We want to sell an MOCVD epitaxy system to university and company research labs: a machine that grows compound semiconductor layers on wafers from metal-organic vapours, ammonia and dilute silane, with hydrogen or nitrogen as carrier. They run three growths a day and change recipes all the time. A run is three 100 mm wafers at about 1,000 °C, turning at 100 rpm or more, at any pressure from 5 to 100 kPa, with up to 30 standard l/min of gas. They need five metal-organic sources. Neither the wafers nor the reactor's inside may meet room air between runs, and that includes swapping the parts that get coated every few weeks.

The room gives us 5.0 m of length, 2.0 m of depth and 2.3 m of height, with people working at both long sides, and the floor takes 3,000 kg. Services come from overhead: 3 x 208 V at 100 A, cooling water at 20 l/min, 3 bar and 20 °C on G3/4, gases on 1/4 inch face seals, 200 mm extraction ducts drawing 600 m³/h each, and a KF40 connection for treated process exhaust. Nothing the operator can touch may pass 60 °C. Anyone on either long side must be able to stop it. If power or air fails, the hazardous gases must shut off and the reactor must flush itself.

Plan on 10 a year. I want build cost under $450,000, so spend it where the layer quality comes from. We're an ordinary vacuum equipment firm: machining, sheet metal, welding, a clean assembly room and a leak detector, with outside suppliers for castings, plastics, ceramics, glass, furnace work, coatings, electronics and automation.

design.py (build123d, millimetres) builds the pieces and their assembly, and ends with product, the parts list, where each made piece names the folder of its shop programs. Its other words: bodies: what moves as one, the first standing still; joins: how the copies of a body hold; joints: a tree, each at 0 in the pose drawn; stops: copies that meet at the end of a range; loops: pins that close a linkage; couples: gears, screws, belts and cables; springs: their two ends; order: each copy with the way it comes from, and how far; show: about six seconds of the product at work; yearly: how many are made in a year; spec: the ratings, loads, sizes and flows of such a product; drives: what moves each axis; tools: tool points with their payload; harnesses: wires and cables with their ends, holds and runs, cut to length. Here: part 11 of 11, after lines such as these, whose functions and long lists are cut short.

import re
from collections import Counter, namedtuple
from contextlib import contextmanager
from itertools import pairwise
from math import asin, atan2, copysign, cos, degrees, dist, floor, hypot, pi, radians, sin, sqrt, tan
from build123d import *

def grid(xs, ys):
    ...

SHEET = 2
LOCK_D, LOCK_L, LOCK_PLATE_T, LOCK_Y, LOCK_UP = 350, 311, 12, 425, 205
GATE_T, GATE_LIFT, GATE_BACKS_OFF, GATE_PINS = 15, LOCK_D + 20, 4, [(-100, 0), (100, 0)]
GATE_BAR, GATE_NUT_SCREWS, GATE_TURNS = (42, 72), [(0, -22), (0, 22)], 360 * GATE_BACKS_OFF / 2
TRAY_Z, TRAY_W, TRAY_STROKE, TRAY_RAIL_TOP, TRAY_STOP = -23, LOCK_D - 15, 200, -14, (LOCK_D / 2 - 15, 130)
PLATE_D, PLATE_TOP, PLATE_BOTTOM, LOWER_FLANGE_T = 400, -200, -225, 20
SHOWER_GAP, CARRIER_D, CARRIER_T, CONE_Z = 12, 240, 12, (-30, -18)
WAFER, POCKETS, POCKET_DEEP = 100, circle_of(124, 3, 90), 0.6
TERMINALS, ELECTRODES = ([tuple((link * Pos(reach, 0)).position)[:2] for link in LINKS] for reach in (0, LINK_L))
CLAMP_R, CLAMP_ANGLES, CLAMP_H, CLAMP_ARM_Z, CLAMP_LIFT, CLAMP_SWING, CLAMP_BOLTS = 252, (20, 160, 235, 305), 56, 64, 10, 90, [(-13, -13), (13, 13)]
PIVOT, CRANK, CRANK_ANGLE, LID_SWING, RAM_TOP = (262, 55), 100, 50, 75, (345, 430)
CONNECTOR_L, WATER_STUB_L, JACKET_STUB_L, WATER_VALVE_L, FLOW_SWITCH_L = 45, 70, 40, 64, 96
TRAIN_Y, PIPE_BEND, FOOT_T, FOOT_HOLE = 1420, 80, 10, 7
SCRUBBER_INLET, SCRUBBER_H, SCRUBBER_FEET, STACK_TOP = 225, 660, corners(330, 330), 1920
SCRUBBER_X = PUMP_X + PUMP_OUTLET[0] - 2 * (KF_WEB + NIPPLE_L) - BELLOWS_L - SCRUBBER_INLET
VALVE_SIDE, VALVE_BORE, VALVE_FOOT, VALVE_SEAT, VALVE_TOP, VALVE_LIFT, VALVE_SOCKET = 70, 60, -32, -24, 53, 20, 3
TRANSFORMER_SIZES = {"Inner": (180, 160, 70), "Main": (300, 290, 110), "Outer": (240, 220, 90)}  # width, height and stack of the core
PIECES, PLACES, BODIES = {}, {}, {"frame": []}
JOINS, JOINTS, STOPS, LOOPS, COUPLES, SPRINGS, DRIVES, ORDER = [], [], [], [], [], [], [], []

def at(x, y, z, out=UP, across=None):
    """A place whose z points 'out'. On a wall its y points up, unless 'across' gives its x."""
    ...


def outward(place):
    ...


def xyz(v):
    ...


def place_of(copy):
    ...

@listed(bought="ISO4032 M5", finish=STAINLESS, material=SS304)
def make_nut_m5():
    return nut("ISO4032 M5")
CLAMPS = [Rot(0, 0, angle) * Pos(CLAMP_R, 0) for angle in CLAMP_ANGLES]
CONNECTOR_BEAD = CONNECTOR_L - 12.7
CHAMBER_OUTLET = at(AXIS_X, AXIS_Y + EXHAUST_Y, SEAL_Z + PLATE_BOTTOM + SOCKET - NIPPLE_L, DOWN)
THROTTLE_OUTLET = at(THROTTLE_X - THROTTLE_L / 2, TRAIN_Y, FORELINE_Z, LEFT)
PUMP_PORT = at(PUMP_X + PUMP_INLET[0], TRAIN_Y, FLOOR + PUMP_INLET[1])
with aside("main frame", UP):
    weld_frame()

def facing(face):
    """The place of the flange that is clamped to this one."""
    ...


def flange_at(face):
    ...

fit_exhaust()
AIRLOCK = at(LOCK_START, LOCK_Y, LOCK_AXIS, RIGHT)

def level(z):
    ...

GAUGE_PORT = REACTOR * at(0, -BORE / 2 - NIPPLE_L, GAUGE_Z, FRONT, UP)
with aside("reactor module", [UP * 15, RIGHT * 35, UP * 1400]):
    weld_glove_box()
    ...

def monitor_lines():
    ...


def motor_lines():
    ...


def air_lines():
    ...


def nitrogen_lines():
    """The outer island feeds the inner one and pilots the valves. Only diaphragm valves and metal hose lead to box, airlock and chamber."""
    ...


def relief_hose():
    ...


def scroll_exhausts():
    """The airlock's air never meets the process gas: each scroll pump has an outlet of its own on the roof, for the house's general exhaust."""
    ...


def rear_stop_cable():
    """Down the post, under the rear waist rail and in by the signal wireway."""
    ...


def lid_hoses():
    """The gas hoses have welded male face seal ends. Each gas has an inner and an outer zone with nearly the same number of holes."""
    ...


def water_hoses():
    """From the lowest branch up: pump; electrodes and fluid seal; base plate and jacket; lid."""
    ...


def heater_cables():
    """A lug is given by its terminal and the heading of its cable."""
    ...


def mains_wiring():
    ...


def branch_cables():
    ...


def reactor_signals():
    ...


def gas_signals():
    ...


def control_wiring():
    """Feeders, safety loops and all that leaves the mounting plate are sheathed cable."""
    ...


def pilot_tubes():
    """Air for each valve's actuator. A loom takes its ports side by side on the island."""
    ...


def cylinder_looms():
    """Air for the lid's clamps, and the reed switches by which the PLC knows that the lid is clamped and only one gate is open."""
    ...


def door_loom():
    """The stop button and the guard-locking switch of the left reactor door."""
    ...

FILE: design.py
CUT_LENGTHS = {  # of the runs that hang free, in the order of each loom
    "Mains": [30, 65, 525], "Left door strap": [415], "Right door strap": [415], "Reactor earth": [850],
    "Branch cables": [765, 524, 435, 145, 524, 490, 524, 540, 315, 270, 330, 615, 270, 330, 270, 330, 270, 330, 330, 600, 520],
    "Controls": [325, 185, 185, 320, 110, 135, 135, 375, 65, 225, 225, 370, 270], "Drive bus 1": [160], "Drive bus 2": [160], "Drive bus 3": [235],
    "Reactor signals": [420, 435, 605, 435, 295, 240, 135, 150, 780, 170, 455, 445, 450, 450, 500, 500, 450, 290, 415, 480, 580, 545, 860, 215, 190, 215], "Inner island lead": [305],
    "Pyrometer lead": [780], "Growth lead": [650],
    "Gas signals": [765, 540, 540, 540, 515, 665, 765, 315, 270, 470, 380, 270, 270, 545, 270, 1045, 270, 960, 345, 350, 385, 160, 395, 225, 400, 290, 270, 275, 440, 185, 185, 185, 180, 220, 270, 345, 425, 325, 260],
    "Bath bus 1": [165], "Bath bus 2": [165], "Bath bus 3": [165], "Bath bus 4": [165], "Scrubber bus": [600], "Source bus 1": [235, 315, 415], "Source bus 2": [160],
    "Source bus 3": [240], "Source bus 4": [160], "Source bus 5": [240], "Source bus 6": [160], "Source bus 7": [240], "Source bus 8": [160], "Source bus 9": [240],
    "Source bus 10": [160], "Source bus 11": [190], "Source bus 12": [190], "Supply bus 1": [470], "Supply bus 2": [340], "Supply bus 3": [340], "Supply bus 4": [395],
    "Push pilots": [400, 345, 185, 185], "Source pilots 1": [510, 175, 350, 260, 220, 180, 115, 180], "Source pilots 2": [285, 175, 350, 260, 220, 180, 115, 180],
    "Source pilots 3": [140, 175, 350, 260, 220, 180, 115, 180], "Source pilots 4": [265, 175, 350, 260, 220, 180, 115, 180],
    "Source pilots 5": [490, 175, 350, 260, 220, 180, 115, 180], "Carrier pilots": [305, 250, 170],
    "Hydride pilots": [245, 195, 315, 360, 275, 195, 320, 360, 280, 190, 320, 360], "Pilot air": [93, 400, 400], "Nitrogen supply": [495, 575, 480], "Pump purge": [1465],
    "Isolation pilot": [1180, 435, 465], "Lid clamps": [125, 160, 160, 170, 250, 230, 235, 405, 260, 265, 490, 225, 230], "Inner gate switches": [265],
    "Outer gate switches": [200], "Door switches": [195, 300, 300, 320, 495, 125, 510]}
LOOMS = [*mains_wiring(), branch_cables(), *control_wiring(), *reactor_signals(), *gas_signals(), *pilot_tubes(), *cylinder_looms(), door_loom()]
HARNESSES = [*monitor_lines(), *motor_lines(), *air_lines(), *nitrogen_lines(), relief_hose(), *scroll_exhausts(), rear_stop_cable(), *lid_hoses(), *water_hoses(), *heater_cables(), *(loom.harness() for loom in LOOMS)]

UNCLAMPED = {f"clamp {k + 1}": CLAMP_SWING for k in range(len(CLAMPS))}
SHOW = [
    {"move": {f"{side} {row} door handle": 90 for side, row in grid(("left", "right"), ("reactor", "lower"))}, "seconds": 0.3},
    {"move": {"right reactor door": 145, "right lower door": 145}, "seconds": 0.6},
    {"move": {"left reactor door": 110, "left lower door": 110, "inner gate screw": GATE_TURNS}, "seconds": 0.6},
    {"move": {"inner gate lift": GATE_LIFT} | UNCLAMPED, "seconds": 0.6},
    {"move": {"lid": LID_SWING, "tray": TRAY_STROKE}, "seconds": 1},
    {"move": {"spindle": 360}, "seconds": 1},
    {"move": {"lid": 0, "tray": 0}, "seconds": 1},
    {"move": {"inner gate lift": 0} | dict.fromkeys(UNCLAMPED, 0), "seconds": 0.5},
    {"move": {"inner gate screw": 0, "isolation valve": VALVE_LIFT, "throttle": 60}, "seconds": 0.4},
    {"move": {"spindle": 810, "outer gate screw": GATE_TURNS}, "seconds": 0.5, "steady": True},
    {"move": {"spindle": 1260, "outer gate lift": GATE_LIFT}, "seconds": 0.5, "steady": True}]


def mate(copy, standard, place):
    return [copy, standard, xyz(place), xyz(outward(place))]


MATES = [
    mate(flange_at(at(SCRUBBER_X, TRAIN_Y, STACK_TOP)), "KF40 flange", at(SCRUBBER_X, TRAIN_Y, STACK_TOP)),
    mate(flange_at(CHAMBER_OUTLET), "KF40 flange", CHAMBER_OUTLET),
    mate("Throttle body-1", "KF40 flange", THROTTLE_OUTLET),
    mate(flange_at(GAUGE_PORT), "KF25 flange", GAUGE_PORT),
    mate("Gas inlet-2", "face seal 1/4 male", place_of("Gas inlet-2")),
    mate("Wafer carrier-1", "wafer pocket 100", level(-SHOWER_GAP - POCKET_DEEP) * Pos(*POCKETS[0])),
    mate("Hose connector-5", "face seal 1/4 female", place_of("Hose connector-5") * Pos(0, 0, CONNECTOR_BEAD)),
    mate("Base plate-1", "baseplate hole 26", level(PLATE_TOP) * Pos(*ELECTRODES[0])),
    ["Electrode body-1", "baseplate bolt 25.4"], ["Flow controller-1", "MFC foot"], ["Wafer-1", "wafer 100"], ["Water coupling-1", "G3/4"]]

VACUUM_WALLS = [name + "-1" for name in ("Chamber wall", "Top flange", "Bottom flange", "Base plate", "Showerhead face", "Feedthrough housing", "Exhaust elbow", "Filter shell", "Valve body", "Valve bonnet", "Throttle body", "Foreline")]


def flow(medium, bar, bore_d, inlet, outlet, **valves):
    """Inlet and outlet are (copy, place on its axis)."""
    return {"of": medium, "bar": bar, "bore": bore_d, **{mouth: xyz(place_of(copy) * Pos(0, 0, z)) for mouth, (copy, z) in (("in", inlet), ("out", outlet))}, **valves}


FLOWS = [
    flow("water", 3, 5, ("Water stub-5", WATER_STUB_L - 2), ("Water stub-4", WATER_STUB_L - 2)),
    flow("water", 3, 6, ("Jacket stub-1", JACKET_STUB_L - 2), ("Jacket outlet-1", 20)),
    flow("water", 3, 6, ("Jacket stub-2", JACKET_STUB_L - 2), ("Jacket stub-3", JACKET_STUB_L - 2)),
    flow("water", 3, 7, ("Water coupling-1", 40), ("Water valve-1", WATER_VALVE_L - 2)),
    flow("hydrogen", 1, 0.5, ("Hose connector-5", CONNECTOR_L - 2), (flange_at(facing(PUMP_PORT)), -4), open={"isolation valve": VALVE_LIFT, "throttle": 90}, shut={"isolation valve": 0})]
SPEC = {
    "size": [4400, 1800, 2050],  # over doors, stop buttons and duct monitor
    "grams": 2200000,
    "volts": 208, "watts": 24000, "wafer": WAFER, "rpm": 150, "mbar": 50, "bar": 3, "range_c": [20, 1200],
    "hot": {f"{zone} {part}-1": heat for zone in TRANSFORMER_SIZES for part, heat in (("heater", 1500), ("zone transformer", 95))},  # class F windings in the fans' draught
    "mates": MATES, "flows": FLOWS,
    "vacuum": VACUUM_WALLS, "wetted": VACUUM_WALLS + ["Showerhead housing-1", "Liner-1", "Wafer carrier-1", "Exhaust ring-1"], "meets": ["H2", "N2", "NH3", "SiH4", "metal-organic vapours"]}

product = {
    "name": "MOCVD epitaxy system", "yearly": 10,
    "pieces": PIECES, "bodies": BODIES, "joins": JOINS, "joints": JOINTS, "stops": STOPS, "loops": LOOPS, "couples": COUPLES, "springs": SPRINGS, "drives": DRIVES,
    "tools": [{"on": "Wafer carrier-1", "at": xyz(level(-SHOWER_GAP)), "payload_kg": 0.1}, {"on": "Airlock tray-1", "at": xyz(AIRLOCK * Pos(0, TRAY_Z + SHEET, LOCK_L / 2)), "payload_kg": 1.2}],
    "harnesses": HARNESSES, "order": ORDER, "show": SHOW, "spec": SPEC}
